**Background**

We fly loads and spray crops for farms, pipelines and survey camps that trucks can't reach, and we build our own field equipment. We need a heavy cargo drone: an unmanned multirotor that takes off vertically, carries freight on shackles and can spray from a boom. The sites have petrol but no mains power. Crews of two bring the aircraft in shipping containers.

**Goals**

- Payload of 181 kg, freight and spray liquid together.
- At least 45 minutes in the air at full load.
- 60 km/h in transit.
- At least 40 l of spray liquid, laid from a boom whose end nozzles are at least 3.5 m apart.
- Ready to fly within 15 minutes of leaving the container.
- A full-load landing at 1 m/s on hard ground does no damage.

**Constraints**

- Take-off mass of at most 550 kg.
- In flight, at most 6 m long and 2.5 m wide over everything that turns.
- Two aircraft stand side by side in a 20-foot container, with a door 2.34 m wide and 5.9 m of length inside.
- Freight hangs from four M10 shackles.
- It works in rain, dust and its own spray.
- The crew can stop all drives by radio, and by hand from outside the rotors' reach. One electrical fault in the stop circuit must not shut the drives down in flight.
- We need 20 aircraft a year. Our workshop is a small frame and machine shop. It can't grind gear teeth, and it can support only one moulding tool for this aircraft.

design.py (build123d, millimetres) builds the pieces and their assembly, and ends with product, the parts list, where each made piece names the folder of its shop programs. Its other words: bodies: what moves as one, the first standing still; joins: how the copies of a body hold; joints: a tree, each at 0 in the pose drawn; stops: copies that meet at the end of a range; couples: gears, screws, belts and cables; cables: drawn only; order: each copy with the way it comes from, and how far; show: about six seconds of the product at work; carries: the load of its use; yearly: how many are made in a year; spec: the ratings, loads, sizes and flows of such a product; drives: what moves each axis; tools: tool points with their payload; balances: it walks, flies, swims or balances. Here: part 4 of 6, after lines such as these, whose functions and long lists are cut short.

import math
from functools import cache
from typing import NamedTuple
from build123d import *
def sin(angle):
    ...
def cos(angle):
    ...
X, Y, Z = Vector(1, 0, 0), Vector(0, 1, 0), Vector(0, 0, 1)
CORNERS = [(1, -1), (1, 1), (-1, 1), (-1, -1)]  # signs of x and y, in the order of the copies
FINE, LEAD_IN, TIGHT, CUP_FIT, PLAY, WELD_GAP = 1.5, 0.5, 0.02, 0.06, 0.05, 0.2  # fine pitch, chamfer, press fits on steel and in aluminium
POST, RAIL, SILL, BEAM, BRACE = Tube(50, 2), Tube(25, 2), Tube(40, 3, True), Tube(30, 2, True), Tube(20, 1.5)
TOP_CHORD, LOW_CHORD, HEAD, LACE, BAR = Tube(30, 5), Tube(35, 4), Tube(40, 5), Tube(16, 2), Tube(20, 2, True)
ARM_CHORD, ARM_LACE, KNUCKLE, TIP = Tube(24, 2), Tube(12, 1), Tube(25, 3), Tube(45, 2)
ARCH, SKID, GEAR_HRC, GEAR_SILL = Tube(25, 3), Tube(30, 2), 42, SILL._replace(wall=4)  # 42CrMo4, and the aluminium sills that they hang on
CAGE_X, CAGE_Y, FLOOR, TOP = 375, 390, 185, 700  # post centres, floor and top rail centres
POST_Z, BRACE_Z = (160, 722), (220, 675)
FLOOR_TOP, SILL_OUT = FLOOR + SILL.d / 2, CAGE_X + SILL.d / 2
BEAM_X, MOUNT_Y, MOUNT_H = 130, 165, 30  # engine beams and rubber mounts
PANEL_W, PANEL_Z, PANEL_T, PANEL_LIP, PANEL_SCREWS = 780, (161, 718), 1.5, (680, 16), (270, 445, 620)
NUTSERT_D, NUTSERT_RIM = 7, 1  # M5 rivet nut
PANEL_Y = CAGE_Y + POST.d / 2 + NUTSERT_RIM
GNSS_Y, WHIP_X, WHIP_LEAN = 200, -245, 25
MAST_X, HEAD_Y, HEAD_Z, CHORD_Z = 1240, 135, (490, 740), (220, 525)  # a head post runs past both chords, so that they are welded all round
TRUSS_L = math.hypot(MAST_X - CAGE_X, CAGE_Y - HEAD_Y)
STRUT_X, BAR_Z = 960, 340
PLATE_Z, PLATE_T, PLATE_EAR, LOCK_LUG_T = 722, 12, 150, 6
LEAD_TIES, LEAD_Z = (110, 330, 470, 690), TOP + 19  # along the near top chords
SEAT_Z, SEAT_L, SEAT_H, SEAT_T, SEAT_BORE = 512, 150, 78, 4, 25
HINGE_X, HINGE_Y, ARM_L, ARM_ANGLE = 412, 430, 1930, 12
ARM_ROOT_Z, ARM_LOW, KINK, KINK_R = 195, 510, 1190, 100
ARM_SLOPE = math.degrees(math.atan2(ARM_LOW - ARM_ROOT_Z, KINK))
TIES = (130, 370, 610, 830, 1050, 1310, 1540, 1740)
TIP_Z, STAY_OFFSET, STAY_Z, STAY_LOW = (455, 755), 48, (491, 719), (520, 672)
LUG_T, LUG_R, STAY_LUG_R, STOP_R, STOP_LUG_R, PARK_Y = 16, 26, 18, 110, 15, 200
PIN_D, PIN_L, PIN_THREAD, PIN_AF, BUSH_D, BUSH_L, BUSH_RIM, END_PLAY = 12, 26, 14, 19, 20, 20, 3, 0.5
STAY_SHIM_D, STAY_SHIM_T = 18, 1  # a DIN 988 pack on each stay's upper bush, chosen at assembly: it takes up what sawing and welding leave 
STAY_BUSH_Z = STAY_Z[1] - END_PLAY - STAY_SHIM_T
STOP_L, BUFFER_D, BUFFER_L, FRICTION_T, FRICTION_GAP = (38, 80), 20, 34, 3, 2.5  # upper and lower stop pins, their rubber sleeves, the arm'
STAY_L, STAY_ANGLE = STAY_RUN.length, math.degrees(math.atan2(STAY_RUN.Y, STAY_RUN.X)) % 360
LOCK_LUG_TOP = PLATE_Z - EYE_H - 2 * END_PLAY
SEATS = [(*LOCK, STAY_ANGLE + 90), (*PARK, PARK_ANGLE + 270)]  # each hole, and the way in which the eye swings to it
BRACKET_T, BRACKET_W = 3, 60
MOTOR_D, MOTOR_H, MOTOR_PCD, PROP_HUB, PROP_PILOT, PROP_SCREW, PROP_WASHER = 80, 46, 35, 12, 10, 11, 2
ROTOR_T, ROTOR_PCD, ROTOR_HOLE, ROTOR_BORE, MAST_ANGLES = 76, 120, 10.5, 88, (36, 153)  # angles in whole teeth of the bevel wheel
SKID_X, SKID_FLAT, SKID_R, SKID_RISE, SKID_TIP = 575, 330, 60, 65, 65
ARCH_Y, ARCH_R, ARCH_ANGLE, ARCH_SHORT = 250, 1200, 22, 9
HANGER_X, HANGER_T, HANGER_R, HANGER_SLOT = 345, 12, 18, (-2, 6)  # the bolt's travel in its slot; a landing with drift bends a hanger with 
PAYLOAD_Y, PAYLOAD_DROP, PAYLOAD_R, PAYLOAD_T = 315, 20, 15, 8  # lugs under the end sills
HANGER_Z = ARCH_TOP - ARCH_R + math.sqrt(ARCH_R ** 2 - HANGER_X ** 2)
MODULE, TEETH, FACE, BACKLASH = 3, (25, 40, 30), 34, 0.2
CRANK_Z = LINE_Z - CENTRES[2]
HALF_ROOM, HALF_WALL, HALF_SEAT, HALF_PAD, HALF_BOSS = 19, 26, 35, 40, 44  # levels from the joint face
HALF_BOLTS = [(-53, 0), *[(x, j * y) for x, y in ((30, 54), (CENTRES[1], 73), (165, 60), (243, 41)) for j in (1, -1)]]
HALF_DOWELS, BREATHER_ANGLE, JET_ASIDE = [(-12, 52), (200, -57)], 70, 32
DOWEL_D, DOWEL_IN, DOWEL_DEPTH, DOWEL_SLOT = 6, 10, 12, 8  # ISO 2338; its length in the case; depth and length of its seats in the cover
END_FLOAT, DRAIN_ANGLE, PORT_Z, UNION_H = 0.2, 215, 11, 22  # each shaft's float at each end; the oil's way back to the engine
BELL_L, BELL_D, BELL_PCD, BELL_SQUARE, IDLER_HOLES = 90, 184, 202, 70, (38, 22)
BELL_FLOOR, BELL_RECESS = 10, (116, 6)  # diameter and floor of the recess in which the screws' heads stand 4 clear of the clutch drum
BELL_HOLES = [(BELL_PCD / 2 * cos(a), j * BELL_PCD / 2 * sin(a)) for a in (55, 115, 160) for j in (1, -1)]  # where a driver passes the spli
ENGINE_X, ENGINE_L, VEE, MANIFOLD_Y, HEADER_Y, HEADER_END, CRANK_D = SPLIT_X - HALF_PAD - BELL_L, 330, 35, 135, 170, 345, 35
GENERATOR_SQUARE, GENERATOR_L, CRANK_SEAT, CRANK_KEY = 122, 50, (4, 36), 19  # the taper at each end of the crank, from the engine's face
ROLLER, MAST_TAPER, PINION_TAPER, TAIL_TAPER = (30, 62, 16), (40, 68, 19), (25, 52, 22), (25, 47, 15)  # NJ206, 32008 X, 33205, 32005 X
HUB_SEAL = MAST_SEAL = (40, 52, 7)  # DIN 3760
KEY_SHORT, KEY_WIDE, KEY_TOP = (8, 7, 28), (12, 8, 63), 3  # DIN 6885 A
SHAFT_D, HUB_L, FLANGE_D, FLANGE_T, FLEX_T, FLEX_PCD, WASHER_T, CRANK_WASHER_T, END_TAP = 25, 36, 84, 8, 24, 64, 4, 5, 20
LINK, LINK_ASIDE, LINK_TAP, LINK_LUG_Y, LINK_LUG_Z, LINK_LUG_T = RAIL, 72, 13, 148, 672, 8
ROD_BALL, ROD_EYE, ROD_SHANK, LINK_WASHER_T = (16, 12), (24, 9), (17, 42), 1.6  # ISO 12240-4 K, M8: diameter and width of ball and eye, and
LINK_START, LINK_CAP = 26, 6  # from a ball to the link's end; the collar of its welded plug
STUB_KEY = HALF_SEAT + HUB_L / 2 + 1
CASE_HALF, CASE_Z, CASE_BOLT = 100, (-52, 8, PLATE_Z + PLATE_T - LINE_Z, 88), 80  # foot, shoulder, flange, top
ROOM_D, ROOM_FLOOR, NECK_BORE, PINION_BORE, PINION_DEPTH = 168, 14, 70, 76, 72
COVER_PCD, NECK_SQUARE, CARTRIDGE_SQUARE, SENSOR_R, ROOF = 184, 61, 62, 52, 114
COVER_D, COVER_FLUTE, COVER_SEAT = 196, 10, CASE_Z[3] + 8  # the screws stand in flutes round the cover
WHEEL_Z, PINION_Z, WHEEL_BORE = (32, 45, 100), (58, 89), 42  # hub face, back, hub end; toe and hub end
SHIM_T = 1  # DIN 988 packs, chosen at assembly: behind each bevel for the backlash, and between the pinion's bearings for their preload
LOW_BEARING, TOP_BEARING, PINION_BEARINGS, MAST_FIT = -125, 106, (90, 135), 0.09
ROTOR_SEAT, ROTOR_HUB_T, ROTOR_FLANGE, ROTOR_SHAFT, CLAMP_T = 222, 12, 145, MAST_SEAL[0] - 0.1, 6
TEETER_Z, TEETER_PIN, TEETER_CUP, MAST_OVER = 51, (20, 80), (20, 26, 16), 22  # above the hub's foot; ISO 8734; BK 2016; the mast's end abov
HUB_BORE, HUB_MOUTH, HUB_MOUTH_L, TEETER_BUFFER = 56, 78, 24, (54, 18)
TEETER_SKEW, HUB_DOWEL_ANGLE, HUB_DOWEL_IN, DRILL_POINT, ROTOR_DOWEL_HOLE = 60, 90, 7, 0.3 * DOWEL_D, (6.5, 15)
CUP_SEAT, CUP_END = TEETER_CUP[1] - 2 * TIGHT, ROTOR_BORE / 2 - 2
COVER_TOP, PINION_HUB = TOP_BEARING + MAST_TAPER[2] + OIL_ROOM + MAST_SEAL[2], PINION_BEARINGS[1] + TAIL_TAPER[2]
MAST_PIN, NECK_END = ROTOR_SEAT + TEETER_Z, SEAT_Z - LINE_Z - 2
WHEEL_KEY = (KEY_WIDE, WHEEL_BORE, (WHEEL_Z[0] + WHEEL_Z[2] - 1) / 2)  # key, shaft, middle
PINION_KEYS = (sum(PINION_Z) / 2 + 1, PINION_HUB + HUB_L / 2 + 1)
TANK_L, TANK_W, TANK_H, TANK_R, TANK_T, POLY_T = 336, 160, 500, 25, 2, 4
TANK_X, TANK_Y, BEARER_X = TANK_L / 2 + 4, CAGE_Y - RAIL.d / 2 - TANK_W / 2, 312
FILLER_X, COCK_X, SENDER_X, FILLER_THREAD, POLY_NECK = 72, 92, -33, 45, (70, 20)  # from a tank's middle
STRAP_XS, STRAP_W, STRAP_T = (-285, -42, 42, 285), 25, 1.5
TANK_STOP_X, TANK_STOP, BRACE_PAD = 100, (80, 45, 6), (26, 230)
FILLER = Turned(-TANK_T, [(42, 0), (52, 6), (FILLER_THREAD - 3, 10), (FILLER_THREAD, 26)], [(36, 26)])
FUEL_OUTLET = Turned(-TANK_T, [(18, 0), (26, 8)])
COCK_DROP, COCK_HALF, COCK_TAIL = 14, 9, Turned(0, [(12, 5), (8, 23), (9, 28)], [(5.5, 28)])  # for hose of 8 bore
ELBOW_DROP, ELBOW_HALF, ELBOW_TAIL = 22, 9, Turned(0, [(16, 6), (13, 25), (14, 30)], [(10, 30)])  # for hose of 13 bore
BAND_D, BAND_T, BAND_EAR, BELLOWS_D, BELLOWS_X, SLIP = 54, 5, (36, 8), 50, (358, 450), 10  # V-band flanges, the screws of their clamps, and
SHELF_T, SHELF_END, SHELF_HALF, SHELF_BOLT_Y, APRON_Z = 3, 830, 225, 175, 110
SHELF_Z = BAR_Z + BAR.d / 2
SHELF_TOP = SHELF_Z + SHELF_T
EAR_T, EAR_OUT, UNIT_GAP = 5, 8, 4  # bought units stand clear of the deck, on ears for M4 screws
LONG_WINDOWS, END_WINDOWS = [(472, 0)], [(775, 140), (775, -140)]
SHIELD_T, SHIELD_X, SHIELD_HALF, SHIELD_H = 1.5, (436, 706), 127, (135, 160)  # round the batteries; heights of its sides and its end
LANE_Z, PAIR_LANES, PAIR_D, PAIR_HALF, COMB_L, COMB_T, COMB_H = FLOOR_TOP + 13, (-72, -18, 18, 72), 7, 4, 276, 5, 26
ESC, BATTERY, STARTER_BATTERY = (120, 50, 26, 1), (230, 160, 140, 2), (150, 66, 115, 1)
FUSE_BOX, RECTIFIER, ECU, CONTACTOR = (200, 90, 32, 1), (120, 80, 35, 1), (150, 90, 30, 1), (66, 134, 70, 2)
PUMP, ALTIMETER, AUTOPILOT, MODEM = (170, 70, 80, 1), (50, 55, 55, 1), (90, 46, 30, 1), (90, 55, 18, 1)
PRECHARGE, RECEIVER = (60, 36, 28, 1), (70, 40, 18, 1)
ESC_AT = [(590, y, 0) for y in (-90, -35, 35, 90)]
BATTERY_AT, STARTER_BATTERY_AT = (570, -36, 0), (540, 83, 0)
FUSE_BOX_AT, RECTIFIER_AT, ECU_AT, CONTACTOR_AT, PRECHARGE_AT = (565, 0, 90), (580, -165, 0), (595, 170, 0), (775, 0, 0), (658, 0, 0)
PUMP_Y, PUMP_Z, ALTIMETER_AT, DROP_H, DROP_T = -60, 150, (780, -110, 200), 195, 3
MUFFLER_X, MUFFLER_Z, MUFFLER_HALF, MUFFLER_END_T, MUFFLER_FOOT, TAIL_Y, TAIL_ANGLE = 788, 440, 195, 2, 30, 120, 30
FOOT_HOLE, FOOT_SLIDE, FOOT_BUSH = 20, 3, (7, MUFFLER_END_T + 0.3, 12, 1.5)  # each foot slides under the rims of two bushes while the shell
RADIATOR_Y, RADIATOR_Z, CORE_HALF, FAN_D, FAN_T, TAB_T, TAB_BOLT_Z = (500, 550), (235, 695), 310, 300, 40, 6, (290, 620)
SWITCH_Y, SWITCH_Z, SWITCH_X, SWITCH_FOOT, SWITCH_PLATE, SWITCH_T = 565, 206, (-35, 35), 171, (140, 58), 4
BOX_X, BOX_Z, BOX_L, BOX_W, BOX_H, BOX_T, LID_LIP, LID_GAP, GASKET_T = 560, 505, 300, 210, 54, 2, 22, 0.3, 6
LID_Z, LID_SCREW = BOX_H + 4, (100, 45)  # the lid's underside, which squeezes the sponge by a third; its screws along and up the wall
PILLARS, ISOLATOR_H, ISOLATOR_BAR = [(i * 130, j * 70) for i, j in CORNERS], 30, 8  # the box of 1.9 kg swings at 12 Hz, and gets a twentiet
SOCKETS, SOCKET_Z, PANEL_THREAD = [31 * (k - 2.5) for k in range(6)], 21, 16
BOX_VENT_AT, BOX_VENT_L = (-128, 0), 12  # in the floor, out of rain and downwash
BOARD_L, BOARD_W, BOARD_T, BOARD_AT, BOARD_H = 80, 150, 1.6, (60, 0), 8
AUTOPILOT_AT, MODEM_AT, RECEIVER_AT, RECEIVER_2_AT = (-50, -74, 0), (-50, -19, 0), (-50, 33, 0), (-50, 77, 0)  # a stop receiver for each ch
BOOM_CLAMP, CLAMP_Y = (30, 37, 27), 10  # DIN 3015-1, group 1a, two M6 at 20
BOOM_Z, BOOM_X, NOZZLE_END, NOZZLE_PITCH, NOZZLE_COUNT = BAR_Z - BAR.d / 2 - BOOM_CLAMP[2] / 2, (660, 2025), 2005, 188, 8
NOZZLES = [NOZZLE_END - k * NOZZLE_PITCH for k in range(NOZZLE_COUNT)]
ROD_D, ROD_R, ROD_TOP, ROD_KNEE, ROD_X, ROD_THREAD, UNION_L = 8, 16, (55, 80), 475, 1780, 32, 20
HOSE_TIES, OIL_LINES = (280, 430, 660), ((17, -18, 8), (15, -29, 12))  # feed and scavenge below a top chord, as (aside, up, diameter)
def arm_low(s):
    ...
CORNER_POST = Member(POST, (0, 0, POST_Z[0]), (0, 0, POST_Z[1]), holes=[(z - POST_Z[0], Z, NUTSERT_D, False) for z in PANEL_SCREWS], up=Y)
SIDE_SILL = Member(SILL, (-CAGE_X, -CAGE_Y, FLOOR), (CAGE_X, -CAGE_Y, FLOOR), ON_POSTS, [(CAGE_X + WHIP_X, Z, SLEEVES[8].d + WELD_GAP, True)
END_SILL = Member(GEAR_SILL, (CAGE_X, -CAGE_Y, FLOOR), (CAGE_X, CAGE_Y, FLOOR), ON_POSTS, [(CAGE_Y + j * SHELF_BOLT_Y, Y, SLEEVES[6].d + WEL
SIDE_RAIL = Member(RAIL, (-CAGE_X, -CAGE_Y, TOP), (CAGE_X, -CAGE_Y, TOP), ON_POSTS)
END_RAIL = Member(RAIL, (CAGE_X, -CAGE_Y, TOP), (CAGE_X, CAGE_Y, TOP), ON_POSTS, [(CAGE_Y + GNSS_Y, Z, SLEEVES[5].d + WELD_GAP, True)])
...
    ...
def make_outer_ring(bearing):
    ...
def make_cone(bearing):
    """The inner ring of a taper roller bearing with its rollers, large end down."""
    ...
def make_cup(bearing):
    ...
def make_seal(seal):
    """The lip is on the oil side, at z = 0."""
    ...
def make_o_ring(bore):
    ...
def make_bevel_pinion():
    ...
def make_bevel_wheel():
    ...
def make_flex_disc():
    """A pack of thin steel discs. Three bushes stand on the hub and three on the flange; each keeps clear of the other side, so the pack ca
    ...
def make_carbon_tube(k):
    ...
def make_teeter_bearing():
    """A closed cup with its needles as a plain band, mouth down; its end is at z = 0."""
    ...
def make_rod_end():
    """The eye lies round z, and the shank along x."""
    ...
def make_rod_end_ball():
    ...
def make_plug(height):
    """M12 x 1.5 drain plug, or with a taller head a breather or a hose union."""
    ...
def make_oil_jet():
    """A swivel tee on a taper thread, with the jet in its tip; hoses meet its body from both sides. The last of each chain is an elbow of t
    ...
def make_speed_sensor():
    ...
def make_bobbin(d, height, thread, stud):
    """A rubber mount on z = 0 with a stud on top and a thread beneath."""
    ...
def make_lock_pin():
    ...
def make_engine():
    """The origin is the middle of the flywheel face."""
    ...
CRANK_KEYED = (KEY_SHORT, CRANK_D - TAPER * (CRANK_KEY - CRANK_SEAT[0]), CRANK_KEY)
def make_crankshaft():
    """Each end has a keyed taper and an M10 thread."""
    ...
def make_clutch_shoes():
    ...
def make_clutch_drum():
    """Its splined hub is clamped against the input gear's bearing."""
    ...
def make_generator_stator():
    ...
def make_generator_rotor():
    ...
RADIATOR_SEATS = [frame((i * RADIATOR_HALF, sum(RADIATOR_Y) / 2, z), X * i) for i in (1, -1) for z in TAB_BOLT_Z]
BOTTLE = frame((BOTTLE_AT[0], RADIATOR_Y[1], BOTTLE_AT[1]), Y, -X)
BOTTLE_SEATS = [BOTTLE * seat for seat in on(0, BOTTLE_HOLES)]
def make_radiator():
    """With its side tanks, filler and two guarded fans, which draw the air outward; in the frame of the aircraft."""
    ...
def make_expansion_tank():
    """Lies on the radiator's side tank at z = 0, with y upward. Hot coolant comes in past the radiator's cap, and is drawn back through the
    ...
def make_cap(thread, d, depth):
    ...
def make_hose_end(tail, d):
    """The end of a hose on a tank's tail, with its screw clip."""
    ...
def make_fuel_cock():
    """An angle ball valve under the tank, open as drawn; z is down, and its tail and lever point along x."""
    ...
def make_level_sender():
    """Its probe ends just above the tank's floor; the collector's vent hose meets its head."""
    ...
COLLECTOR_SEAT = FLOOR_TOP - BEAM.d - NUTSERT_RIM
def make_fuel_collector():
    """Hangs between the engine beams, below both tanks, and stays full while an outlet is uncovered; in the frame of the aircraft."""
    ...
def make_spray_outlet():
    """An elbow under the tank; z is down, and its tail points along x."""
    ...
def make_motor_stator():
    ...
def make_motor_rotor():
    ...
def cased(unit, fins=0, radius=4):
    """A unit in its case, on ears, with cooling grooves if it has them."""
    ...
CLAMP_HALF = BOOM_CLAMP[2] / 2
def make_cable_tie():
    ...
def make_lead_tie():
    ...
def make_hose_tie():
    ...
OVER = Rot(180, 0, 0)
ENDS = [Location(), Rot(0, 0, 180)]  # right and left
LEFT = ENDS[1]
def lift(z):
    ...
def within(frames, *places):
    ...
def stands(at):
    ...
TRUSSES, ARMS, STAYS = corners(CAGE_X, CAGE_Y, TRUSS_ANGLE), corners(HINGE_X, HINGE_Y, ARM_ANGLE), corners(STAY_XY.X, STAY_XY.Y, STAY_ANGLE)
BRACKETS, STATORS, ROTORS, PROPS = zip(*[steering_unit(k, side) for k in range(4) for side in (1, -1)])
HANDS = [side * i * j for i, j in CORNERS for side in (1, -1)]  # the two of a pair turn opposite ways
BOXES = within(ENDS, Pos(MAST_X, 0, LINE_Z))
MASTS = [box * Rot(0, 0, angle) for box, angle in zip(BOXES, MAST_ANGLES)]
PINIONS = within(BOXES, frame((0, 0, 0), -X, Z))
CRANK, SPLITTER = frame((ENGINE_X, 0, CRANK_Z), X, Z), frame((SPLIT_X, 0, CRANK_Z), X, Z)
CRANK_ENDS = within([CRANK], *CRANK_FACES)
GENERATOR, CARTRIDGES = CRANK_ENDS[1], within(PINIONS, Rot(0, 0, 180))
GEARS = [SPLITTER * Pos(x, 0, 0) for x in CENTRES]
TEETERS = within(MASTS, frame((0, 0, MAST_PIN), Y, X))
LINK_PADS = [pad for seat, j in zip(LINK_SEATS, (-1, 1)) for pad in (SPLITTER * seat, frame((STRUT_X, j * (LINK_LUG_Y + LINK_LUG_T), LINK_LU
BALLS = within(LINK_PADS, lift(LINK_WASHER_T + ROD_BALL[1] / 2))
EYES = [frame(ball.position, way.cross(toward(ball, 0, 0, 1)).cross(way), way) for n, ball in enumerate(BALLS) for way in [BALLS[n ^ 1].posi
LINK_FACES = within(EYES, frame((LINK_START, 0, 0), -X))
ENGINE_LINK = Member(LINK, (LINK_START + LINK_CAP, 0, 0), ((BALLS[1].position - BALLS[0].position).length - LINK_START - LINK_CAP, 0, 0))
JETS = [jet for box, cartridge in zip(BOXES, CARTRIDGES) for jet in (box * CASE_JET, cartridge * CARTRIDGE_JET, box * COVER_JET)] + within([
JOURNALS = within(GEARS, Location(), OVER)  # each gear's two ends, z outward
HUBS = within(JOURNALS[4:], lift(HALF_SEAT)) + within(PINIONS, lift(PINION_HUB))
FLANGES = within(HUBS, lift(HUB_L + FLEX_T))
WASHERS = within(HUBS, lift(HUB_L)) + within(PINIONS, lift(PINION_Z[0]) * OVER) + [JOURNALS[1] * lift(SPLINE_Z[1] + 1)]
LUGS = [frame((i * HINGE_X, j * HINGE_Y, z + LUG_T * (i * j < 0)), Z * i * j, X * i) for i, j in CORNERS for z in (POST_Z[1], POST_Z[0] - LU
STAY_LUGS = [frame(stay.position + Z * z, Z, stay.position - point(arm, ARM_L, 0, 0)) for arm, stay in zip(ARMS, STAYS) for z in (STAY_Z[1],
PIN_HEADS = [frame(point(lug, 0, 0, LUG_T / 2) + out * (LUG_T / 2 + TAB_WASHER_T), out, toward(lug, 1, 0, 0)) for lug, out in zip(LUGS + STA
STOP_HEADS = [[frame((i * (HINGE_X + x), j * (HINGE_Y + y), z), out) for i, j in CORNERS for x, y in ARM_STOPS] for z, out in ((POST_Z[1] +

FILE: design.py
SWITCHES = [frame((x, SWITCH_Y, SWITCH_Z), Y, X) for x in SWITCH_X]

FUEL_TANKS = within(ENDS, frame((-TANK_X, TANK_W / 2 - TANK_Y, FLOOR_TOP + TANK_H / 2), -Y, X))  # near left and far right
SPRAY_TANKS = within(ENDS, Pos(-TANK_X, TANK_Y, FLOOR_TOP + TANK_H / 2))  # far left and near right
FUEL_NECKS, SENDER_BOSSES = (within(FUEL_TANKS, frame((x, TANK_H / 2, TANK_W / 2), Y)) for x in (FILLER_X, SENDER_X))
WHIPS = [Pos(j * WHIP_X, -j * CAGE_Y, FLOOR - SILL.d / 2) for j in (1, -1)]
AVIONICS = LEFT * Pos(BOX_X, 0, BOX_Z)
LID = AVIONICS * lift(LID_Z + BOX_T) * OVER
ESCS = within(ENDS, *[Pos(x, y, SHELF_Z) * OVER for x, y, _ in ESC_AT])
PUMPS = within(ENDS, frame((SILL_OUT + SHELF_T, PUMP_Y, PUMP_Z), X, Y))
UNITS = {  # bought units on ears: size and place
    "Spray pump": (PUMP, PUMPS[0]), "Altimeter": (ALTIMETER, frame(ALTIMETER_AT, X, Z)),
    "Fuse box": (FUSE_BOX, LEFT * stands(FUSE_BOX_AT)), "Rectifier": (RECTIFIER, LEFT * stands(RECTIFIER_AT)), "Engine control unit": (ECU, LEFT * stands(ECU_AT)),
    "Contactor": (CONTACTOR, LEFT * stands(CONTACTOR_AT)), "Precharge unit": (PRECHARGE, LEFT * stands(PRECHARGE_AT)), "Fuel pump": (PUMP, PUMPS[1]),
    "Flight controller": (AUTOPILOT, AVIONICS * Pos(*AUTOPILOT_AT[:2], BOX_T)), "Radio modem": (MODEM, AVIONICS * Pos(*MODEM_AT[:2], BOX_T)),
    "Stop receiver": (RECEIVER, AVIONICS * Pos(*RECEIVER_AT[:2], BOX_T)), "Second stop receiver": (RECEIVER, AVIONICS * Pos(*RECEIVER_2_AT[:2], BOX_T))}
LETTERS = "ABCDEFG"
FUEL_BOSSES, ELBOWS = within(ENDS, frame((COCK_X - TANK_X, -TANK_Y, FLOOR_TOP), -Z, Y)), within(SPRAY_TANKS, frame((0, 0, -TANK_H / 2), -Z, -Y))
COCKS, SENDERS = (within(bosses, lift(FUEL_OUTLET.outside[-1][1])) for bosses in (FUEL_BOSSES, SENDER_BOSSES))
FUEL_TAILS, SPRAY_TAILS = within(COCKS, frame((COCK_HALF, 0, COCK_DROP), X, Y)), within(ELBOWS, frame((ELBOW_HALF, 0, ELBOW_DROP), X, Y))
BANDS = [frame((HEADER_END, j * HEADER_Y, CRANK_Z), X, Z * way) for j in (-1, 1) for way in (1, -1)]
DECKS = within(ENDS, lift(SHELF_Z))
CLINCHED = {  # the press nuts of each sheet, on the face away from the screws' heads
    **{name: within([deck], *on(SHELF_T, ESC_HOLES + above), *on(0, below, up=False)) + within([pump], *on(-SHELF_T, ears(PUMP), up=False))
       for name, deck, pump, above, below in zip(("Battery shelf", "Power shelf"), DECKS, PUMPS, (DROP_HOLES, []), (BATTERY_HOLES + FOOT_HOLES, POWER_HOLES))},
    "Altimeter bracket": within([UNITS["Altimeter"][1]], *on(-DROP_T, ears(ALTIMETER), up=False)),
    "Avionics tray": within([AVIONICS], *on(0, UNIT_HOLES, up=False), *[frame((i * LID_SCREW[0], j * (BOX_W / 2 - BOX_T), LID_SCREW[1]), Y * -j) for i, j in CORNERS])}
AT = {  # each piece's places, in the order of its copies
    "Corner post": [frame((i * CAGE_X, j * CAGE_Y, 0), Z, X * j) * CORNER_POST.plane.location for i, j in CORNERS],
    "Side sill": within(ENDS, SIDE_SILL), "End sill": within(ENDS, END_SILL), "Side rail": within(ENDS, SIDE_RAIL), "End rail": within(ENDS, END_RAIL),
    "Side brace": within(ENDS, SIDE_BRACE), "End brace": within(ENDS, END_BRACE), "Engine beam": within(ENDS, ENGINE_BEAM), "Tank bearer": within(ENDS, TANK_BEARER),
    "Tank stop": within(ENDS, *[frame((i * TANK_STOP_X, -TANK_Y - TANK_W / 2, FLOOR_TOP), -Y, X) for i in (1, -1)]),
    "Brace pad": within(within(ENDS, SIDE_BRACE), *[frame((SIDE_BRACE.length * (1 + i * TANK_X / CAGE_X) / 2 - BRACE_PAD[1] / 2, 0, 0), X) for i in (1, -1)]),
    "Payload lug": [frame((i * CAGE_X, j * PAYLOAD_Y + PAYLOAD_T / 2, FLOOR - SILL.d / 2 - PAYLOAD_DROP), -Y, X) for i, j in CORNERS],
    "Link lug": [frame((STRUT_X, j * LINK_LUG_Y + LINK_LUG_T * (j > 0), LINK_LUG_Z), -Y, X) for j in (-1, 1)],
    "Beam sleeve": [frame((i * BEAM_X, j * MOUNT_Y, FLOOR_TOP), X, -Z) for i, j in CORNERS], "Sill sleeve": within(ENDS, *[Pos(CAGE_X - SILL.d / 2, j * SHELF_BOLT_Y, FLOOR) for j in (-1, 1)]),
    "Bar sleeve": within(ENDS, *[frame((BAR_X, j * y, SHELF_Z), X, -Z) for y in (CLAMP_Y, SHELF_BOLT_Y) for j in (-1, 1)]),
    "Whip sleeve": within(ENDS, frame((WHIP_X, -CAGE_Y, FLOOR_TOP), X, -Z)), "Rail sleeve": within(ENDS, frame((CAGE_X, GNSS_Y, TOP + RAIL.d / 2), X, -Z)),
    "Truss top chord": within(TRUSSES, TRUSS_TOP), "Truss lower chord": within(TRUSSES, TRUSS_LOW), "Head post": within(TRUSSES, HEAD_POST),
    **{f"Truss lace {c}": within(TRUSSES, lace) for c, lace in zip(LETTERS, TRUSS_LACES)},
    "Truss strut": within(ENDS, TRUSS_STRUT), "Shelf bar": within(ENDS, SHELF_BAR),
    "Mast plate": within(ENDS, Pos(MAST_X, 0, PLATE_Z)), "Mast seat": within(ENDS, Pos(MAST_X, 0, SEAT_Z)),
    "Hinge lug": LUGS,
    "Hanger": within(ENDS, *[frame((0, j * ARCH_Y + v, 0), -Y, X) for j in (-1, 1) for v in (ARCH.d / 2 + HANGER_T, -ARCH.d / 2)]),
    "Radiator tab": [frame((i * CAGE_X - TAB_T / 2, sum(RADIATOR_Y) / 2, z), X, Y) for i in (1, -1) for z in TAB_BOLT_Z], "Switch plate": [Pos(0, CAGE_Y + SILL.d / 2, SWITCH_FOOT)],
    "Arm stop": STOP_HEADS[0], "Lower arm stop": STOP_HEADS[1], "Stop buffer": [head * lift(-LUG_T - length) for heads, length in zip(STOP_HEADS, STOP_L) for head in heads],
    "Lock lug": [frame((i * MAST_X, 0, LOCK_LUG_TOP - LOCK_LUG_T * (i * j > 0)), Z * i * j, X * i) for i, j in CORNERS],
    "Stay stop": [frame((i * (MAST_X + x), j * y, LOCK_LUG_TOP), Z, (i * cos(way), j * sin(way), 0)) for i, j in CORNERS for x, y, way in SEATS],
    "Panel": [frame((0, -PANEL_Y - PANEL_T, sum(PANEL_Z) / 2), Y, -X)],
    "Rivet nut": [frame((i * CAGE_X, NUTSERT_RIM - PANEL_Y, z), -Y) for i in (1, -1) for z in PANEL_SCREWS] + within(ENDS, Pos(BEAM_X, 0, FLOOR_TOP - BEAM.d) * OVER),
    "Panel screw": [frame((i * CAGE_X, -PANEL_Y - PANEL_T, z), -Y) for i in (1, -1) for z in PANEL_SCREWS],
    "Arch": [Pos(0, j * ARCH_Y, 0) for j in (-1, 1)], "Skid": within(ENDS, Pos(SKID_X, 0, SKID.d / 2)),
    "Skid plug": within(ENDS, *[Pos(SKID_X, 0, SKID.d / 2) * frame(end, Vector(end) - Vector(knee)) for end, knee in (SKID_PATH[:2], SKID_PATH[:1:-1])]),
    "Post plug": within(TRUSSES, Pos(TRUSS_L, 0, HEAD_Z[0]) * OVER, Pos(TRUSS_L, 0, HEAD_Z[1])),
    "Arch bolt": within(ENDS, *[frame((HANGER_X, j * (ARCH_Y + ARCH.d / 2 + HANGER_T), HANGER_Z), Y * j) for j in (-1, 1)]),
    "Arch nut": within(ENDS, *[frame((HANGER_X, j * (ARCH_Y - ARCH.d / 2 - HANGER_T), HANGER_Z), Y * -j) for j in (-1, 1)]),

    "Arm knuckle": within(ARMS, ARM_KNUCKLE), "Arm top chord": within(ARMS, ARM_TOP), "Arm lower chord": ARMS, "Tip post": within(ARMS, TIP_POST),
    **{f"Arm lace {c}": within(ARMS, lace) for c, lace in zip(LETTERS, ARM_LACES)},
    "Arm upright": within(ARMS, ARM_UPRIGHT),
    "Outer lace": within(ARMS, *OUTER_LACES), "Post sleeve": within(ARMS, *[Pos(ARM_L - TIP.d / 2, 0, z) for z in TIP_BOLTS]),
    "Stay lug": STAY_LUGS, "Stay knuckle": within(STAYS, STAY_KNUCKLE), "Stay top chord": within(STAYS, STAY_TOP), "Stay lower chord": within(STAYS, STAY_BOTTOM),
    **{f"Stay lace {c}": within(STAYS, lace) for c, lace in zip(LETTERS, STAY_LACES)},
    "Stay eye": within(STAYS, Pos(STAY_L, 0, PLATE_Z - END_PLAY)), "Lock pin": within(STAYS, Pos(STAY_L, 0, PLATE_Z + PLATE_T)),
    "Hinge bush": within(ARMS, lift(POST_Z[1] - FRICTION_GAP), lift(POST_Z[0]) * OVER) + within(STAYS, lift(STAY_BUSH_Z), lift(STAY_Z[0]) * OVER),
    "Hinge pin": PIN_HEADS, "Tab washer": PIN_HEADS, "Friction washer": within(ARMS, lift(POST_Z[1] - FRICTION_GAP)), "Stay shim": within(STAYS, lift(STAY_BUSH_Z)),
    "Hose tie": within(TRUSSES[1::2], *[Pos(s, 0, TOP) for s in HOSE_TIES]),
    "Cable tie": within(ARMS, *[Pos(s, 0, arm_low(s)) * Rot(0, -ARM_SLOPE * (s < KINK), 0) for s in TIES]), "Lead tie": within(TRUSSES[::3], *[Pos(s, 0, TOP) for s in LEAD_TIES]),
    "Motor bracket": BRACKETS, "Motor stator": STATORS, "Motor rotor": ROTORS,
    "Motor screw": within(BRACKETS, *on(BRACKET_T, ring(MOTOR_PCD, 4, 45))),
    "Bracket bolt": within(ARMS, *[frame((ARM_L - TIP.d / 2 - BRACKET_T, 0, z), -X) for z in TIP_BOLTS]),
    "Bracket nut": within(ARMS, *[frame((ARM_L + TIP.d / 2 + BRACKET_T, 0, z), X) for z in TIP_BOLTS]),
    "Propeller CCW": [p for p, hand in zip(PROPS, HANDS) if hand > 0], "Propeller CW": [p for p, hand in zip(PROPS, HANDS) if hand < 0],
    "Propeller washer": within(ROTORS, lift(MOTOR_H + PROP_HUB)),
    "Propeller screw": within(ROTORS, *on(MOTOR_H + PROP_HUB + PROP_WASHER, ring(2 * PROP_SCREW, 2))),

    "Engine": [Pos(ENGINE_X, 0, CRANK_Z)], "Crankshaft": [CRANK], "Clutch shoes": [CRANK], "Clutch drum": [CRANK], "Clutch bell": [CRANK],
    "Generator stator": [GENERATOR], "Generator rotor": [GENERATOR], "Generator screw": within([GENERATOR], *on(8, square(GENERATOR_SQUARE))),
    "Engine mount": [Pos(i * BEAM_X, j * MOUNT_Y, FLOOR_TOP) for i, j in CORNERS], "Mount bolt": [Pos(i * BEAM_X, j * MOUNT_Y, FLOOR_TOP - BEAM.d) * OVER for i, j in CORNERS],
    "Crank washer": within(CRANK_ENDS, lift(CRANK_SEAT[1])), "Crank screw": within(CRANK_ENDS, lift(CRANK_SEAT[1] + CRANK_WASHER_T)),
    "Bell screw": within([CRANK], *on(10, BELL_HOLES)), "Bell inner screw": within([CRANK], *on(BELL_L - BELL_RECESS[1], square(BELL_SQUARE), up=False)),
    "Engine link": within(EYES[::2], ENGINE_LINK), "Link end": within(LINK_FACES, lift(-LINK_CAP)), "Jam nut": LINK_FACES, "Rod end": EYES, "Rod end ball": BALLS, "Link washer": LINK_PADS,
    "Link screw": within(BALLS[::2], lift(ROD_BALL[1] / 2)), "Link bolt": within(BALLS[1::2], lift(ROD_BALL[1] / 2)), "Link nut": within(LINK_PADS[1::2], lift(-LINK_LUG_T) * OVER),
    "Splitter case": [SPLITTER * OVER], "Splitter cover": [SPLITTER], "Splitter screw": within([SPLITTER], *on(HALF_WALL, HALF_BOLTS)), "Splitter dowel": within([SPLITTER], *on(-DOWEL_IN, HALF_DOWELS)),
    "Input gear": GEARS[:1], "Idler gear": [GEARS[1] * Rot(0, 0, 180 / TEETH[1])], "Output gear": GEARS[2:],
    "Roller inner ring": within(JOURNALS, lift(HALF_ROOM)), "Roller outer ring": within(JOURNALS, lift(HALF_ROOM + END_FLOAT)),
    "Hub seal": within(JOURNALS[4:], lift(HALF_BOSS - HUB_SEAL[2])) + within(PINIONS, lift(PINION_HUB + 3)) + [JOURNALS[1] * lift(HALF_BOSS - HUB_SEAL[2])],
    "Coupling hub": HUBS, "Flex disc": within(HUBS, lift(HUB_L)), "Shaft flange": FLANGES, "Short drive tube": [FLANGES[0] * lift(FLANGE_T)], "Long drive tube": [FLANGES[1] * lift(FLANGE_T)],
    "Hub screw": within(HUBS, *on(HUB_L - FLANGE_T, ring(FLEX_PCD, 3), up=False)), "Flange screw": within(FLANGES, *on(FLANGE_T, ring(FLEX_PCD, 3, 60))),
    "End washer": WASHERS, "End screw": within(WASHERS, lift(WASHER_T)),
    "Short key": within(JOURNALS[4:], key_seat(KEY_SHORT, SHAFT_D, STUB_KEY).location) + [p * key_seat(KEY_SHORT, SHAFT_D, z).location for z in PINION_KEYS[::-1] for p in PINIONS]
    + within(CRANK_ENDS, key_seat(*CRANK_KEYED).location),
    "Wide key": within(MASTS, key_seat(*WHEEL_KEY).location),

    "Gear case": BOXES, "Gear cover": BOXES, "Gear neck": BOXES, "Pinion cartridge": CARTRIDGES, "Pinion shaft": PINIONS, "Bevel pinion": PINIONS, "Bevel wheel": MASTS, "Mast": MASTS, "Mast spacer": MASTS,
    **{f"{use} {ring} ring": places for ring in ("inner", "outer") for use, places in (
        ("Pinion", within(PINIONS, lift(PINION_BEARINGS[0]))), ("Tail", within(PINIONS, lift(PINION_HUB) * OVER)),
        ("Mast", within(BOXES, lift(TOP_BEARING))), ("Foot", within(BOXES, lift(LOW_BEARING + ROLLER[2]) * OVER)))},
    "Pinion shim": within(PINIONS, *[lift(z - SHIM_T) for z in PINION_BEARINGS]), "Wheel shim": within(MASTS, lift(WHEEL_Z[0] - SHIM_T)),
    "Mast seal": within(BOXES, lift(COVER_TOP - MAST_SEAL[2])),
    "Cover O-ring": within(BOXES, lift(CASE_Z[3] - 5)), "Neck O-ring": within(BOXES, lift(CASE_Z[0] + 5)), "Cartridge O-ring": within(PINIONS, lift(CASE_HALF - 6)),
    "Cover screw": within(BOXES, *on(COVER_SEAT, ring(COVER_PCD, 8, 22.5))), "Neck screw": within(BOXES, *on(CASE_Z[0] - 8, square(NECK_SQUARE), up=False)),
    "Cartridge screw": within(PINIONS, *on(CASE_HALF + 8, square(CARTRIDGE_SQUARE))),
    "Case bolt": within(BOXES, *on(CASE_Z[3], square(2 * CASE_BOLT))), "Case nut": within(BOXES, *on(CASE_Z[2] - PLATE_T, square(2 * CASE_BOLT), up=False)),
    "Speed sensor": within(BOXES, Pos(-SENSOR_R, 0, ROOF)), "Breather": within(BOXES, Pos(SENSOR_R, 0, ROOF)) + [SPLITTER * VENT],
    "Oil plug": within(BOXES, lift(NECK_END) * OVER), "Oil union": within(BOXES, SUMP) + [SPLITTER * DRAIN],
    "Oil jet": [JETS[n] for n in (0, 1, 3, 4, 6)], "End oil jet": [JETS[n] for n in (2, 5, 7)],
    "Teeter pin": within(TEETERS, lift(-TEETER_PIN[1] / 2)), "Teeter bearing": within(TEETERS, lift(CUP_END), OVER * lift(CUP_END)), "Teeter buffer": within(MASTS, lift(ROTOR_SEAT + 5 - TEETER_BUFFER[1])),
    "Rotor hub": within(MASTS, lift(ROTOR_SEAT)), "Clamp plate": within(MASTS, lift(ROTOR_SEAT + ROTOR_HUB_T + ROTOR_T)),
    "Rotor dowel": within(MASTS, *on(ROTOR_SEAT + ROTOR_HUB_T - HUB_DOWEL_IN, ring(ROTOR_PCD, 2, HUB_DOWEL_ANGLE))),
    "Right lift rotor": [MASTS[0] * lift(ROTOR_SEAT + ROTOR_HUB_T + ROTOR_T / 2) * Rot(0, 0, TEETER_SKEW)], "Left lift rotor": [MASTS[1] * lift(ROTOR_SEAT + ROTOR_HUB_T + ROTOR_T / 2) * Rot(0, 0, -TEETER_SKEW)],
    "Rotor bolt": within(MASTS, *on(ROTOR_SEAT + ROTOR_HUB_T + ROTOR_T + CLAMP_T, ring(ROTOR_PCD, 6))), "Rotor nut": within(MASTS, *on(ROTOR_SEAT, ring(ROTOR_PCD, 6), up=False)),

    "Radiator": [Location()], "Radiator bolt": within(RADIATOR_SEATS, lift(TAB_T)), "Expansion tank": [BOTTLE], "Expansion tank screw": within(BOTTLE_SEATS, lift(EAR_T)),
    "Fuel tank shell": FUEL_TANKS, "Fuel tank wall": within(FUEL_TANKS, lift(TANK_W - TANK_T)), "Fuel baffle": within(FUEL_TANKS, frame((TANK_T / 2, 0, 0), -X, Z)),
    "Fuel tank end": within(FUEL_TANKS, *[frame((x, 0, 0), -X, Z) for x in (TANK_L / 2 - 4, 4 + TANK_T - TANK_L / 2)]),
    "Filler neck": FUEL_NECKS, "Fuel cap": within(FUEL_NECKS, lift(FILLER.outside[-1][1])), "Fuel outlet": [boss for pair in zip(FUEL_BOSSES, SENDER_BOSSES) for boss in pair],
    "Fuel cock": COCKS, "Fuel hose end": FUEL_TAILS, "Level sender": SENDERS, "Fuel collector": [Location()], "Collector screw": within(ENDS, Pos(BEAM_X, 0, COLLECTOR_SEAT - EAR_T) * OVER),
    "Spray tank": SPRAY_TANKS, "Spray cap": within(SPRAY_TANKS, Pos(FILLER_X, 0, TANK_H / 2 + POLY_NECK[1])), "Spray outlet": ELBOWS, "Spray hose end": SPRAY_TAILS,
    "Tank strap": within(ENDS, *[Pos(x, 0, 0) for x in STRAP_XS]), "Heat mat": [frame((0, j * (TANK_Y - TANK_W / 2), FLOOR_TOP + TANK_H / 2), Z * j, X) for j in (1, -1)],
    "Silencer shell": [Pos(MUFFLER_X, 0, MUFFLER_Z)], "Silencer end": [frame((MUFFLER_X, j * MUFFLER_HALF, MUFFLER_Z), Y * j, X * -j) for j in (-1, 1)],
    "Inlet pipe": within([Pos(0, j * HEADER_Y, 0) for j in (-1, 1)], INLET_PIPE), "Tail pipe": within([Pos(0, j * TAIL_Y, 0) for j in (-1, 1)], TAIL_PIPE),
    "Silencer bush": on(SHELF_TOP, FOOT_HOLES), "Silencer screw": on(SHELF_TOP + FOOT_BUSH[1] + FOOT_BUSH[3], FOOT_HOLES), "Silencer wrap": [Pos(MUFFLER_X, 0, MUFFLER_Z)],
    **dict.fromkeys(("Bellows", "Pipe wrap"), [frame((0, j * HEADER_Y, CRANK_Z), X) for j in (-1, 1)]), "Band clamp": BANDS, "Band screw": within(BANDS, frame((*BAND_EAR, 0), Y)),
    "Battery shelf": DECKS[:1], "Power shelf": DECKS[1:], "Heat shield": [lift(SHELF_TOP)], "Battery screw": on(SHELF_TOP + SHIELD_T + EAR_T, BATTERY_HOLES),
    "Flight battery": [lift(SHIELD_T) * stands(BATTERY_AT)], "Starter battery": [lift(SHIELD_T) * stands(STARTER_BATTERY_AT)],
    "Long window trim": within(DECKS[1:], *on(0, LONG_WINDOWS)), "End window trim": within(DECKS[1:], *on(0, END_WINDOWS)),
    "Cable comb": [frame((i * x - COMB_T / 2, 0, FLOOR_TOP), X, Y) for x in (BEAM_X, CAGE_X) for i in (1, -1)],

    "Sill bolt": within(ENDS, *[frame((SILL_OUT + SHELF_T, j * SHELF_BOLT_Y, FLOOR), X) for j in (-1, 1)]),
    "Sill nut": within(ENDS, *[frame((CAGE_X - SILL.d / 2, j * SHELF_BOLT_Y, FLOOR), -X) for j in (-1, 1)]),
    "Shelf bolt": within(ENDS, *on(SHELF_TOP, [(BAR_X, j * SHELF_BOLT_Y) for j in (-1, 1)])), "Shelf nut": within(ENDS, *on(BAR_Z - BAR.d / 2, [(BAR_X, j * SHELF_BOLT_Y) for j in (-1, 1)], up=False)),
    **{name: [place] for name, (_, place) in UNITS.items()}, "Motor controller": ESCS,
    "Unit screw": [place * screw for unit, place in UNITS.values() for screw in on(EAR_T, ears(unit))], "Controller screw": within(ESCS, *on(EAR_T, ears(ESC))),
    "Altimeter bracket": [frame((ALTIMETER_AT[0] - 2 * DROP_T, ALTIMETER_AT[1], SHELF_Z), -Z, X)], "Bracket screw": on(SHELF_Z - DROP_T, DROP_HOLES, up=False),
    "Pillar": within([AVIONICS], *on(SHELF_TOP - BOX_Z, PILLARS)), "Pillar screw": within([AVIONICS], *on(SHELF_Z - BOX_Z, PILLARS, up=False)),
    "Isolator": within([AVIONICS], *on(0, PILLARS, up=False)), "Isolator screw": within([AVIONICS], *on(BOX_T, PILLARS)),
    "Avionics tray": [AVIONICS], "Avionics lid": [LID], "Lid gasket": [LID * lift(BOX_T)], "Lid screw": [AVIONICS * frame((i * LID_SCREW[0], j * LID_W / 2, LID_SCREW[1]), Y * j) for i, j in CORNERS],
    "Press nut": [place for places in CLINCHED.values() for place in places],
    "Corner seal": within([AVIONICS], *[Pos(i * (BOX_L / 2 - 2 * BOX_T), j * (BOX_W / 2 - 2 * BOX_T), 0) * Rot(0, 0, 90 * (k - 1)) for k, (i, j) in enumerate(CORNERS)]),
    "Interface board": [AVIONICS * Pos(*BOARD_AT, BOARD_H)], "Standoff": within([AVIONICS], *on(0, BOARD_POSTS)), "Board screw": within([AVIONICS], *on(BOARD_H + BOARD_T, BOARD_POSTS)),
    "Socket": [AVIONICS * frame((BOX_L / 2, y, SOCKET_Z), X) for y in SOCKETS], "Socket nut": [AVIONICS * frame((BOX_L / 2 - BOX_T, y, SOCKET_Z), -X, Z) for y in SOCKETS],
    "Box vent": within([AVIONICS], *on(0, [BOX_VENT_AT], up=False)), "Vent nut": within([AVIONICS], *on(BOX_T, [BOX_VENT_AT])),
    "Stop button": SWITCHES[1:], "Master switch": SWITCHES[:1], "Button nut": within(SWITCHES, lift(-SWITCH_T) * OVER),
    "GNSS antenna": within(ENDS, Pos(CAGE_X, GNSS_Y, TOP + RAIL.d / 2)), "GNSS nut": within(ENDS, Pos(CAGE_X, GNSS_Y, TOP - RAIL.d / 2) * OVER),
    "Radio antenna": WHIPS, "Antenna nut": within(WHIPS, lift(SILL.d)),
    "Boom tube": within(ENDS, BOOM_TUBE), "Boom hanger": ENDS, "Boom cap": within(ENDS, frame((BOOM_X[1], 0, BOOM_Z), X)), "Boom clamp": within(ENDS, Pos(BAR_X, 0, BOOM_Z)),
    "Boom union": within(ENDS, frame((BOOM_X[0], 0, BOOM_Z), -X)), "Nozzle": within(ENDS, *[Pos(x, 0, BOOM_Z) for x in NOZZLES]),
    "Clamp bolt": within(ENDS, *on(BOOM_Z - CLAMP_HALF, [(BAR_X, j * CLAMP_Y) for j in (-1, 1)], up=False)), "Clamp nut": within(ENDS, *on(SHELF_TOP, [(BAR_X, j * CLAMP_Y) for j in (-1, 1)])),
    "Hanger nut": within(ENDS, *[p for z, up in ((SEAT_Z + SEAT_T, True), (SEAT_Z, False)) for p in on(z, [(MAST_X + ROD_TOP[0], j * ROD_TOP[1]) for j in (-1, 1)], up)]),
}
SCREWS = {  # socket cap screws: thread and length. Each has a lock nut or is set with thread-locker.
    "Arch bolt": (8, 65), "Motor screw": (4, 10), "Bracket bolt": (5, 60), "Propeller screw": (4, 20), "Generator screw": (6, 20), "Mount bolt": (10, 45), "Bell screw": (8, 25), "Bell inner screw": (8, 20),
    "Splitter screw": (6, 40), "Crank screw": (10, 30), "End screw": (8, 20), "Cover screw": (5, 16), "Neck screw": (6, 20), "Cartridge screw": (6, 20), "Case bolt": (10, 40),
    "Rotor bolt": (10, 110), "Radiator bolt": (8, 20), "Silencer screw": (4, 10), "Band screw": (6, 16), "Sill bolt": (6, 55), "Battery screw": (4, 12), "Shelf bolt": (6, 35), "Unit screw": (4, 10), "Controller screw": (4, 10), "Bracket screw": (4, 8),
    "Pillar screw": (5, 12), "Isolator screw": (5, 10), "Lid screw": (4, 8), "Board screw": (3, 6), "Clamp bolt": (6, 60), "Link screw": (8, 25), "Link bolt": (8, 35), "Collector screw": (5, 16),
    "Expansion tank screw": (5, 16)}
LOCK_NUTS = {"Arch nut": 8, "Bracket nut": 5, "Case nut": 10, "Rotor nut": 10, "GNSS nut": 5, "Sill nut": 6, "Shelf nut": 6, "Antenna nut": 8, "Clamp nut": 6, "Link nut": 8}


def copies(name, piece=None):
    piece = piece or (make_screw(*SCREWS[name]) if name in SCREWS else make_nut(LOCK_NUTS[name]) if name in LOCK_NUTS else cased(UNITS[name][0]))
    return [place * piece for place in AT[name]]


if __name__ == "__main__":
    assembly = Compound(children=[
        *copies("Corner post", make_corner_post()),  # Corner post
        *copies("Side sill", make_side_sill()),  # Side sill
        *copies("End sill", make_end_sill()),  # End sill
        *copies("Side rail", make_side_rail()),  # Side rail
        *copies("End rail", make_end_rail()),  # End rail
        *copies("Side brace", make_side_brace()),  # Side brace
        *copies("End brace", make_end_brace()),  # End brace
        *copies("Engine beam", make_engine_beam()),  # Engine beam
        *copies("Tank bearer", make_tank_bearer()),  # Tank bearer
        *copies("Tank stop", make_tank_stop()),  # Tank stop
        *copies("Brace pad", make_sleeve(BRACE.d, *BRACE_PAD)),  # Brace pad
        *copies("Beam sleeve", make_beam_sleeve()),  # Beam sleeve
        *copies("Sill sleeve", make_sill_sleeve()),  # Sill sleeve
        *copies("Bar sleeve", make_bar_sleeve()),  # Bar sleeve
        *copies("Whip sleeve", make_whip_sleeve()),  # Whip sleeve
        *copies("Rail sleeve", make_rail_sleeve()),  # Rail sleeve
        *copies("Truss top chord", make_truss_top_chord()),  # Truss top chord
        *copies("Truss lower chord", make_truss_lower_chord()),  # Truss lower chord
        *copies("Head post", make_head_post()),  # Head post
        *copies("Truss lace A", make_truss_lace_a()),  # Truss lace A
        *copies("Truss lace B", make_truss_lace_b()),  # Truss lace B
        *copies("Truss lace C", make_truss_lace_c()),  # Truss lace C
        *copies("Truss lace D", make_truss_lace_d()),  # Truss lace D
        *copies("Truss lace E", make_truss_lace_e()),  # Truss lace E
        *copies("Truss lace F", make_truss_lace_f()),  # Truss lace F
        *copies("Truss strut", make_truss_strut()),  # Truss strut
        *copies("Shelf bar", make_shelf_bar()),  # Shelf bar
        *copies("Mast plate", make_mast_plate()),  # Mast plate
        *copies("Mast seat", make_mast_seat()),  # Mast seat
        *copies("Hinge lug", make_hinge_lug()),  # Hinge lug
        *copies("Hanger", make_hanger()),  # Hanger
        *copies("Payload lug", make_payload_lug()),  # Payload lug
        *copies("Link lug", make_link_lug()),  # Link lug
        *copies("Radiator tab", make_radiator_tab()),  # Radiator tab
        *copies("Switch plate", make_switch_plate()),  # Switch plate
        *copies("Arm stop", make_arm_stop()),  # Arm stop
        *copies("Lower arm stop", make_lower_arm_stop()),  # Lower arm stop
        *copies("Stop buffer", make_sleeve(PIN_D, BUFFER_D, BUFFER_L)),  # Stop buffer
        *copies("Lock lug", make_lock_lug()),  # Lock lug
        *copies("Stay stop", make_stay_stop()),  # Stay stop
        *copies("Panel", make_panel()),  # Panel
        *copies("Rivet nut", make_rivet_nut()),  # Rivet nut
        *copies("Panel screw", make_button_screw()),  # Panel screw
        *copies("Arch", make_arch()),  # Arch
        *copies("Skid", make_skid()),  # Skid
        *copies("Skid plug", make_tube_plug(SKID)),  # Skid plug
        *copies("Post plug", make_tube_plug(HEAD)),  # Post plug
        *copies("Arch bolt"),  # Arch bolt
        *copies("Arch nut"),  # Arch nut
        *copies("Arm knuckle", make_arm_knuckle()),  # Arm knuckle
        *copies("Arm top chord", make_arm_top_chord()),  # Arm top chord
        *copies("Arm lower chord", make_arm_lower_chord()),  # Arm lower chord
        *copies("Tip post", make_tip_post()),  # Tip post
        *copies("Arm lace A", make_arm_lace_a()),  # Arm lace A
        *copies("Arm lace B", make_arm_lace_b()),  # Arm lace B
        *copies("Arm lace C", make_arm_lace_c()),  # Arm lace C
        *copies("Arm lace D", make_arm_lace_d()),  # Arm lace D
        *copies("Arm lace E", make_arm_lace_e()),  # Arm lace E
        *copies("Arm upright", make_arm_upright()),  # Arm upright
        *copies("Outer lace", make_outer_lace()),  # Outer lace
        *copies("Post sleeve", make_post_sleeve()),  # Post sleeve
        *copies("Stay lug", make_stay_lug()),  # Stay lug
        *copies("Stay knuckle", make_stay_knuckle()),  # Stay knuckle
        *copies("Stay top chord", make_stay_top_chord()),  # Stay top chord
        *copies("Stay lower chord", make_stay_lower_chord()),  # Stay lower chord
        *copies("Stay lace A", make_stay_lace_a()),  # Stay lace A
        *copies("Stay lace B", make_stay_lace_b()),  # Stay lace B
        *copies("Stay lace C", make_stay_lace_c()),  # Stay lace C
        *copies("Stay lace D", make_stay_lace_d()),  # Stay lace D
        *copies("Stay lace E", make_stay_lace_e()),  # Stay lace E
        *copies("Stay lace F", make_stay_lace_f()),  # Stay lace F
        *copies("Stay lace G", make_stay_lace_g()),  # Stay lace G
        *copies("Stay eye", make_stay_eye()),  # Stay eye
        *copies("Lock pin", make_lock_pin()),  # Lock pin
        *copies("Hinge bush", make_hinge_bush()),  # Hinge bush
        *copies("Hinge pin", make_hinge_pin()),  # Hinge pin
        *copies("Tab washer", make_tab_washer()),  # Tab washer
        *copies("Friction washer", make_sleeve(PIN_D + 0.5, KNUCKLE.d, FRICTION_T)),  # Friction washer
        *copies("Stay shim", make_sleeve(PIN_D + 0.1, STAY_SHIM_D, STAY_SHIM_T)),  # Stay shim
        *copies("Cable tie", make_cable_tie()),  # Cable tie
        *copies("Lead tie", make_lead_tie()),  # Lead tie
        *copies("Hose tie", make_hose_tie()),  # Hose tie
        *copies("Motor bracket", make_motor_bracket()),  # Motor bracket
        *copies("Motor stator", make_motor_stator()),  # Motor stator
        *copies("Motor rotor", make_motor_rotor()),  # Motor rotor
        *copies("Motor screw"),  # Motor screw
        *copies("Bracket bolt"),  # Bracket bolt
        *copies("Bracket nut"),  # Bracket nut
        *copies("Propeller CCW", make_propeller(1)),  # Propeller CCW
        *copies("Propeller CW", make_propeller(-1)),  # Propeller CW
        *copies("Propeller washer", make_propeller_washer()),  # Propeller washer
        *copies("Propeller screw"),  # Propeller screw
        *copies("Engine", make_engine()),  # Engine
        *copies("Crankshaft", make_crankshaft()),  # Crankshaft
        *copies("Clutch shoes", make_clutch_shoes()),  # Clutch shoes
        *copies("Clutch drum", make_clutch_drum()),  # Clutch drum
        *copies("Clutch bell", make_clutch_bell()),  # Clutch bell
        *copies("Generator stator", make_generator_stator()),  # Generator stator
        *copies("Generator rotor", make_generator_rotor()),  # Generator rotor
        *copies("Generator screw"),  # Generator screw
        *copies("Crank washer", make_crank_washer()),  # Crank washer
        *copies("Crank screw"),  # Crank screw
        *copies("Engine mount", make_bobbin(50, MOUNT_H, 10, 18)),  # Engine mount
        *copies("Mount bolt"),  # Mount bolt
        *copies("Bell screw"),  # Bell screw
        *copies("Bell inner screw"),  # Bell inner screw
        *copies("Engine link", make_engine_link()),  # Engine link
        *copies("Link end", make_link_end()),  # Link end
        *copies("Jam nut", make_nut(8, False)),  # Jam nut
        *copies("Rod end", make_rod_end()),  # Rod end
        *copies("Rod end ball", make_rod_end_ball()),  # Rod end ball
        *copies("Link washer", make_sleeve(8.4, 16, LINK_WASHER_T)),  # Link washer
        *copies("Link screw"),  # Link screw
        *copies("Link bolt"),  # Link bolt
        *copies("Link nut"),  # Link nut
        *copies("Splitter case", make_splitter_case()),  # Splitter case
        *copies("Splitter cover", make_splitter_cover()),  # Splitter cover
        *copies("Splitter screw"),  # Splitter screw
        *copies("Splitter dowel", make_sleeve(0, DOWEL_D, 2 * DOWEL_IN)),  # Splitter dowel
        *copies("Input gear", make_input_gear()),  # Input gear
        *copies("Idler gear", make_idler_gear()),  # Idler gear
        *copies("Output gear", make_output_gear()),  # Output gear
        *copies("Roller inner ring", make_inner_ring(ROLLER)),  # Roller inner ring
        *copies("Roller outer ring", make_outer_ring(ROLLER)),  # Roller outer ring
        *copies("Hub seal", make_seal(HUB_SEAL)),  # Hub seal
        *copies("Coupling hub", make_coupling_hub()),  # Coupling hub
        *copies("Flex disc", make_flex_disc()),  # Flex disc
        *copies("Shaft flange", make_shaft_flange()),  # Shaft flange
        *copies("Short drive tube", make_carbon_tube(0)),  # Short drive tube
        *copies("Long drive tube", make_carbon_tube(1)),  # Long drive tube
        *copies("Hub screw", make_fitted_screw()),  # Hub screw
        *copies("Flange screw", make_fitted_screw()),  # Flange screw
        *copies("End washer", make_end_washer()),  # End washer
        *copies("End screw"),  # End screw
        *copies("Short key", make_key(KEY_SHORT)),  # Short key
        *copies("Wide key", make_key(KEY_WIDE)),  # Wide key
        *copies("Gear case", make_gear_case()),  # Gear case
        *copies("Gear cover", make_gear_cover()),  # Gear cover
        *copies("Gear neck", make_gear_neck()),  # Gear neck
        *copies("Pinion cartridge", make_pinion_cartridge()),  # Pinion cartridge
        *copies("Pinion shaft", make_pinion_shaft()),  # Pinion shaft
        *copies("Bevel pinion", make_bevel_pinion()),  # Bevel pinion
        *copies("Bevel wheel", make_bevel_wheel()),  # Bevel wheel
        *copies("Mast", make_mast()),  # Mast
        *copies("Mast spacer", make_mast_spacer()),  # Mast spacer
        *copies("Pinion inner ring", make_cone(PINION_TAPER)),  # Pinion inner ring
        *copies("Pinion outer ring", make_cup(PINION_TAPER)),  # Pinion outer ring
        *copies("Tail inner ring", make_cone(TAIL_TAPER)),  # Tail inner ring
        *copies("Tail outer ring", make_cup(TAIL_TAPER)),  # Tail outer ring
        *copies("Mast inner ring", make_cone(MAST_TAPER)),  # Mast inner ring
        *copies("Mast outer ring", make_cup(MAST_TAPER)),  # Mast outer ring
        *copies("Foot inner ring", make_inner_ring(ROLLER)),  # Foot inner ring
        *copies("Foot outer ring", make_outer_ring(ROLLER)),  # Foot outer ring
        *copies("Pinion shim", make_sleeve(SHAFT_D + 0.1, 35, SHIM_T)),  # Pinion shim
        *copies("Wheel shim", make_sleeve(WHEEL_BORE + 0.1, 52, SHIM_T)),  # Wheel shim
        *copies("Mast seal", make_seal(MAST_SEAL)),  # Mast seal
        *copies("Cover O-ring", make_o_ring(ROOM_D)),  # Cover O-ring
        *copies("Neck O-ring", make_o_ring(NECK_BORE)),  # Neck O-ring
        *copies("Cartridge O-ring", make_o_ring(PINION_BORE)),  # Cartridge O-ring
        *copies("Cover screw"),  # Cover screw
        *copies("Neck screw"),  # Neck screw
        *copies("Cartridge screw"),  # Cartridge screw
        *copies("Case bolt"),  # Case bolt
        *copies("Case nut"),  # Case nut
        *copies("Speed sensor", make_speed_sensor()),  # Speed sensor
        *copies("Breather", make_plug(18)),  # Breather
        *copies("Oil plug", make_plug(6)),  # Oil plug
        *copies("Oil union", make_plug(UNION_H)),  # Oil union
        *copies("Oil jet", make_oil_jet()),  # Oil jet
        *copies("End oil jet", make_oil_jet()),  # End oil jet
        *copies("Rotor hub", make_rotor_hub()),  # Rotor hub
        *copies("Rotor dowel", make_sleeve(0, DOWEL_D, 2 * DOWEL_IN)),  # Rotor dowel
        *copies("Teeter pin", make_sleeve(0, TEETER_PIN[0] + TIGHT, TEETER_PIN[1])),  # Teeter pin
        *copies("Teeter bearing", make_teeter_bearing()),  # Teeter bearing
        *copies("Teeter buffer", make_sleeve(ROTOR_SHAFT + 2 * PLAY, *TEETER_BUFFER)),  # Teeter buffer
        *copies("Clamp plate", make_clamp_plate()),  # Clamp plate
        *copies("Right lift rotor", make_lift_rotor(1)),  # Right lift rotor
        *copies("Left lift rotor", make_lift_rotor(-1)),  # Left lift rotor
        *copies("Rotor bolt"),  # Rotor bolt
        *copies("Rotor nut"),  # Rotor nut
        *copies("Radiator", make_radiator()),  # Radiator
        *copies("Radiator bolt"),  # Radiator bolt
        *copies("Expansion tank", make_expansion_tank()),  # Expansion tank
        *copies("Expansion tank screw"),  # Expansion tank screw
        *copies("Fuel tank shell", make_fuel_tank_shell()),  # Fuel tank shell
        *copies("Fuel tank wall", make_fuel_tank_wall()),  # Fuel tank wall
        *copies("Fuel baffle", make_fuel_baffle()),  # Fuel baffle
        *copies("Fuel tank end", make_fuel_tank_end()),  # Fuel tank end
        *copies("Filler neck", make_filler_neck()),  # Filler neck
        *copies("Fuel cap", make_cap(FILLER_THREAD, 58, 14)),  # Fuel cap
        *copies("Fuel outlet", make_fuel_outlet()),  # Fuel outlet
        *copies("Fuel cock", make_fuel_cock()),  # Fuel cock
        *copies("Fuel hose end", make_hose_end(COCK_TAIL, 12)),  # Fuel hose end
        *copies("Level sender", make_level_sender()),  # Level sender
        *copies("Fuel collector", make_fuel_collector()),  # Fuel collector
        *copies("Collector screw"),  # Collector screw
        *copies("Spray tank", make_spray_tank()),  # Spray tank
        *copies("Spray cap", make_cap(POLY_NECK[0] - 1.5, 82, 14)),  # Spray cap
        *copies("Spray outlet", make_spray_outlet()),  # Spray outlet
        *copies("Spray hose end", make_hose_end(ELBOW_TAIL, 18)),  # Spray hose end
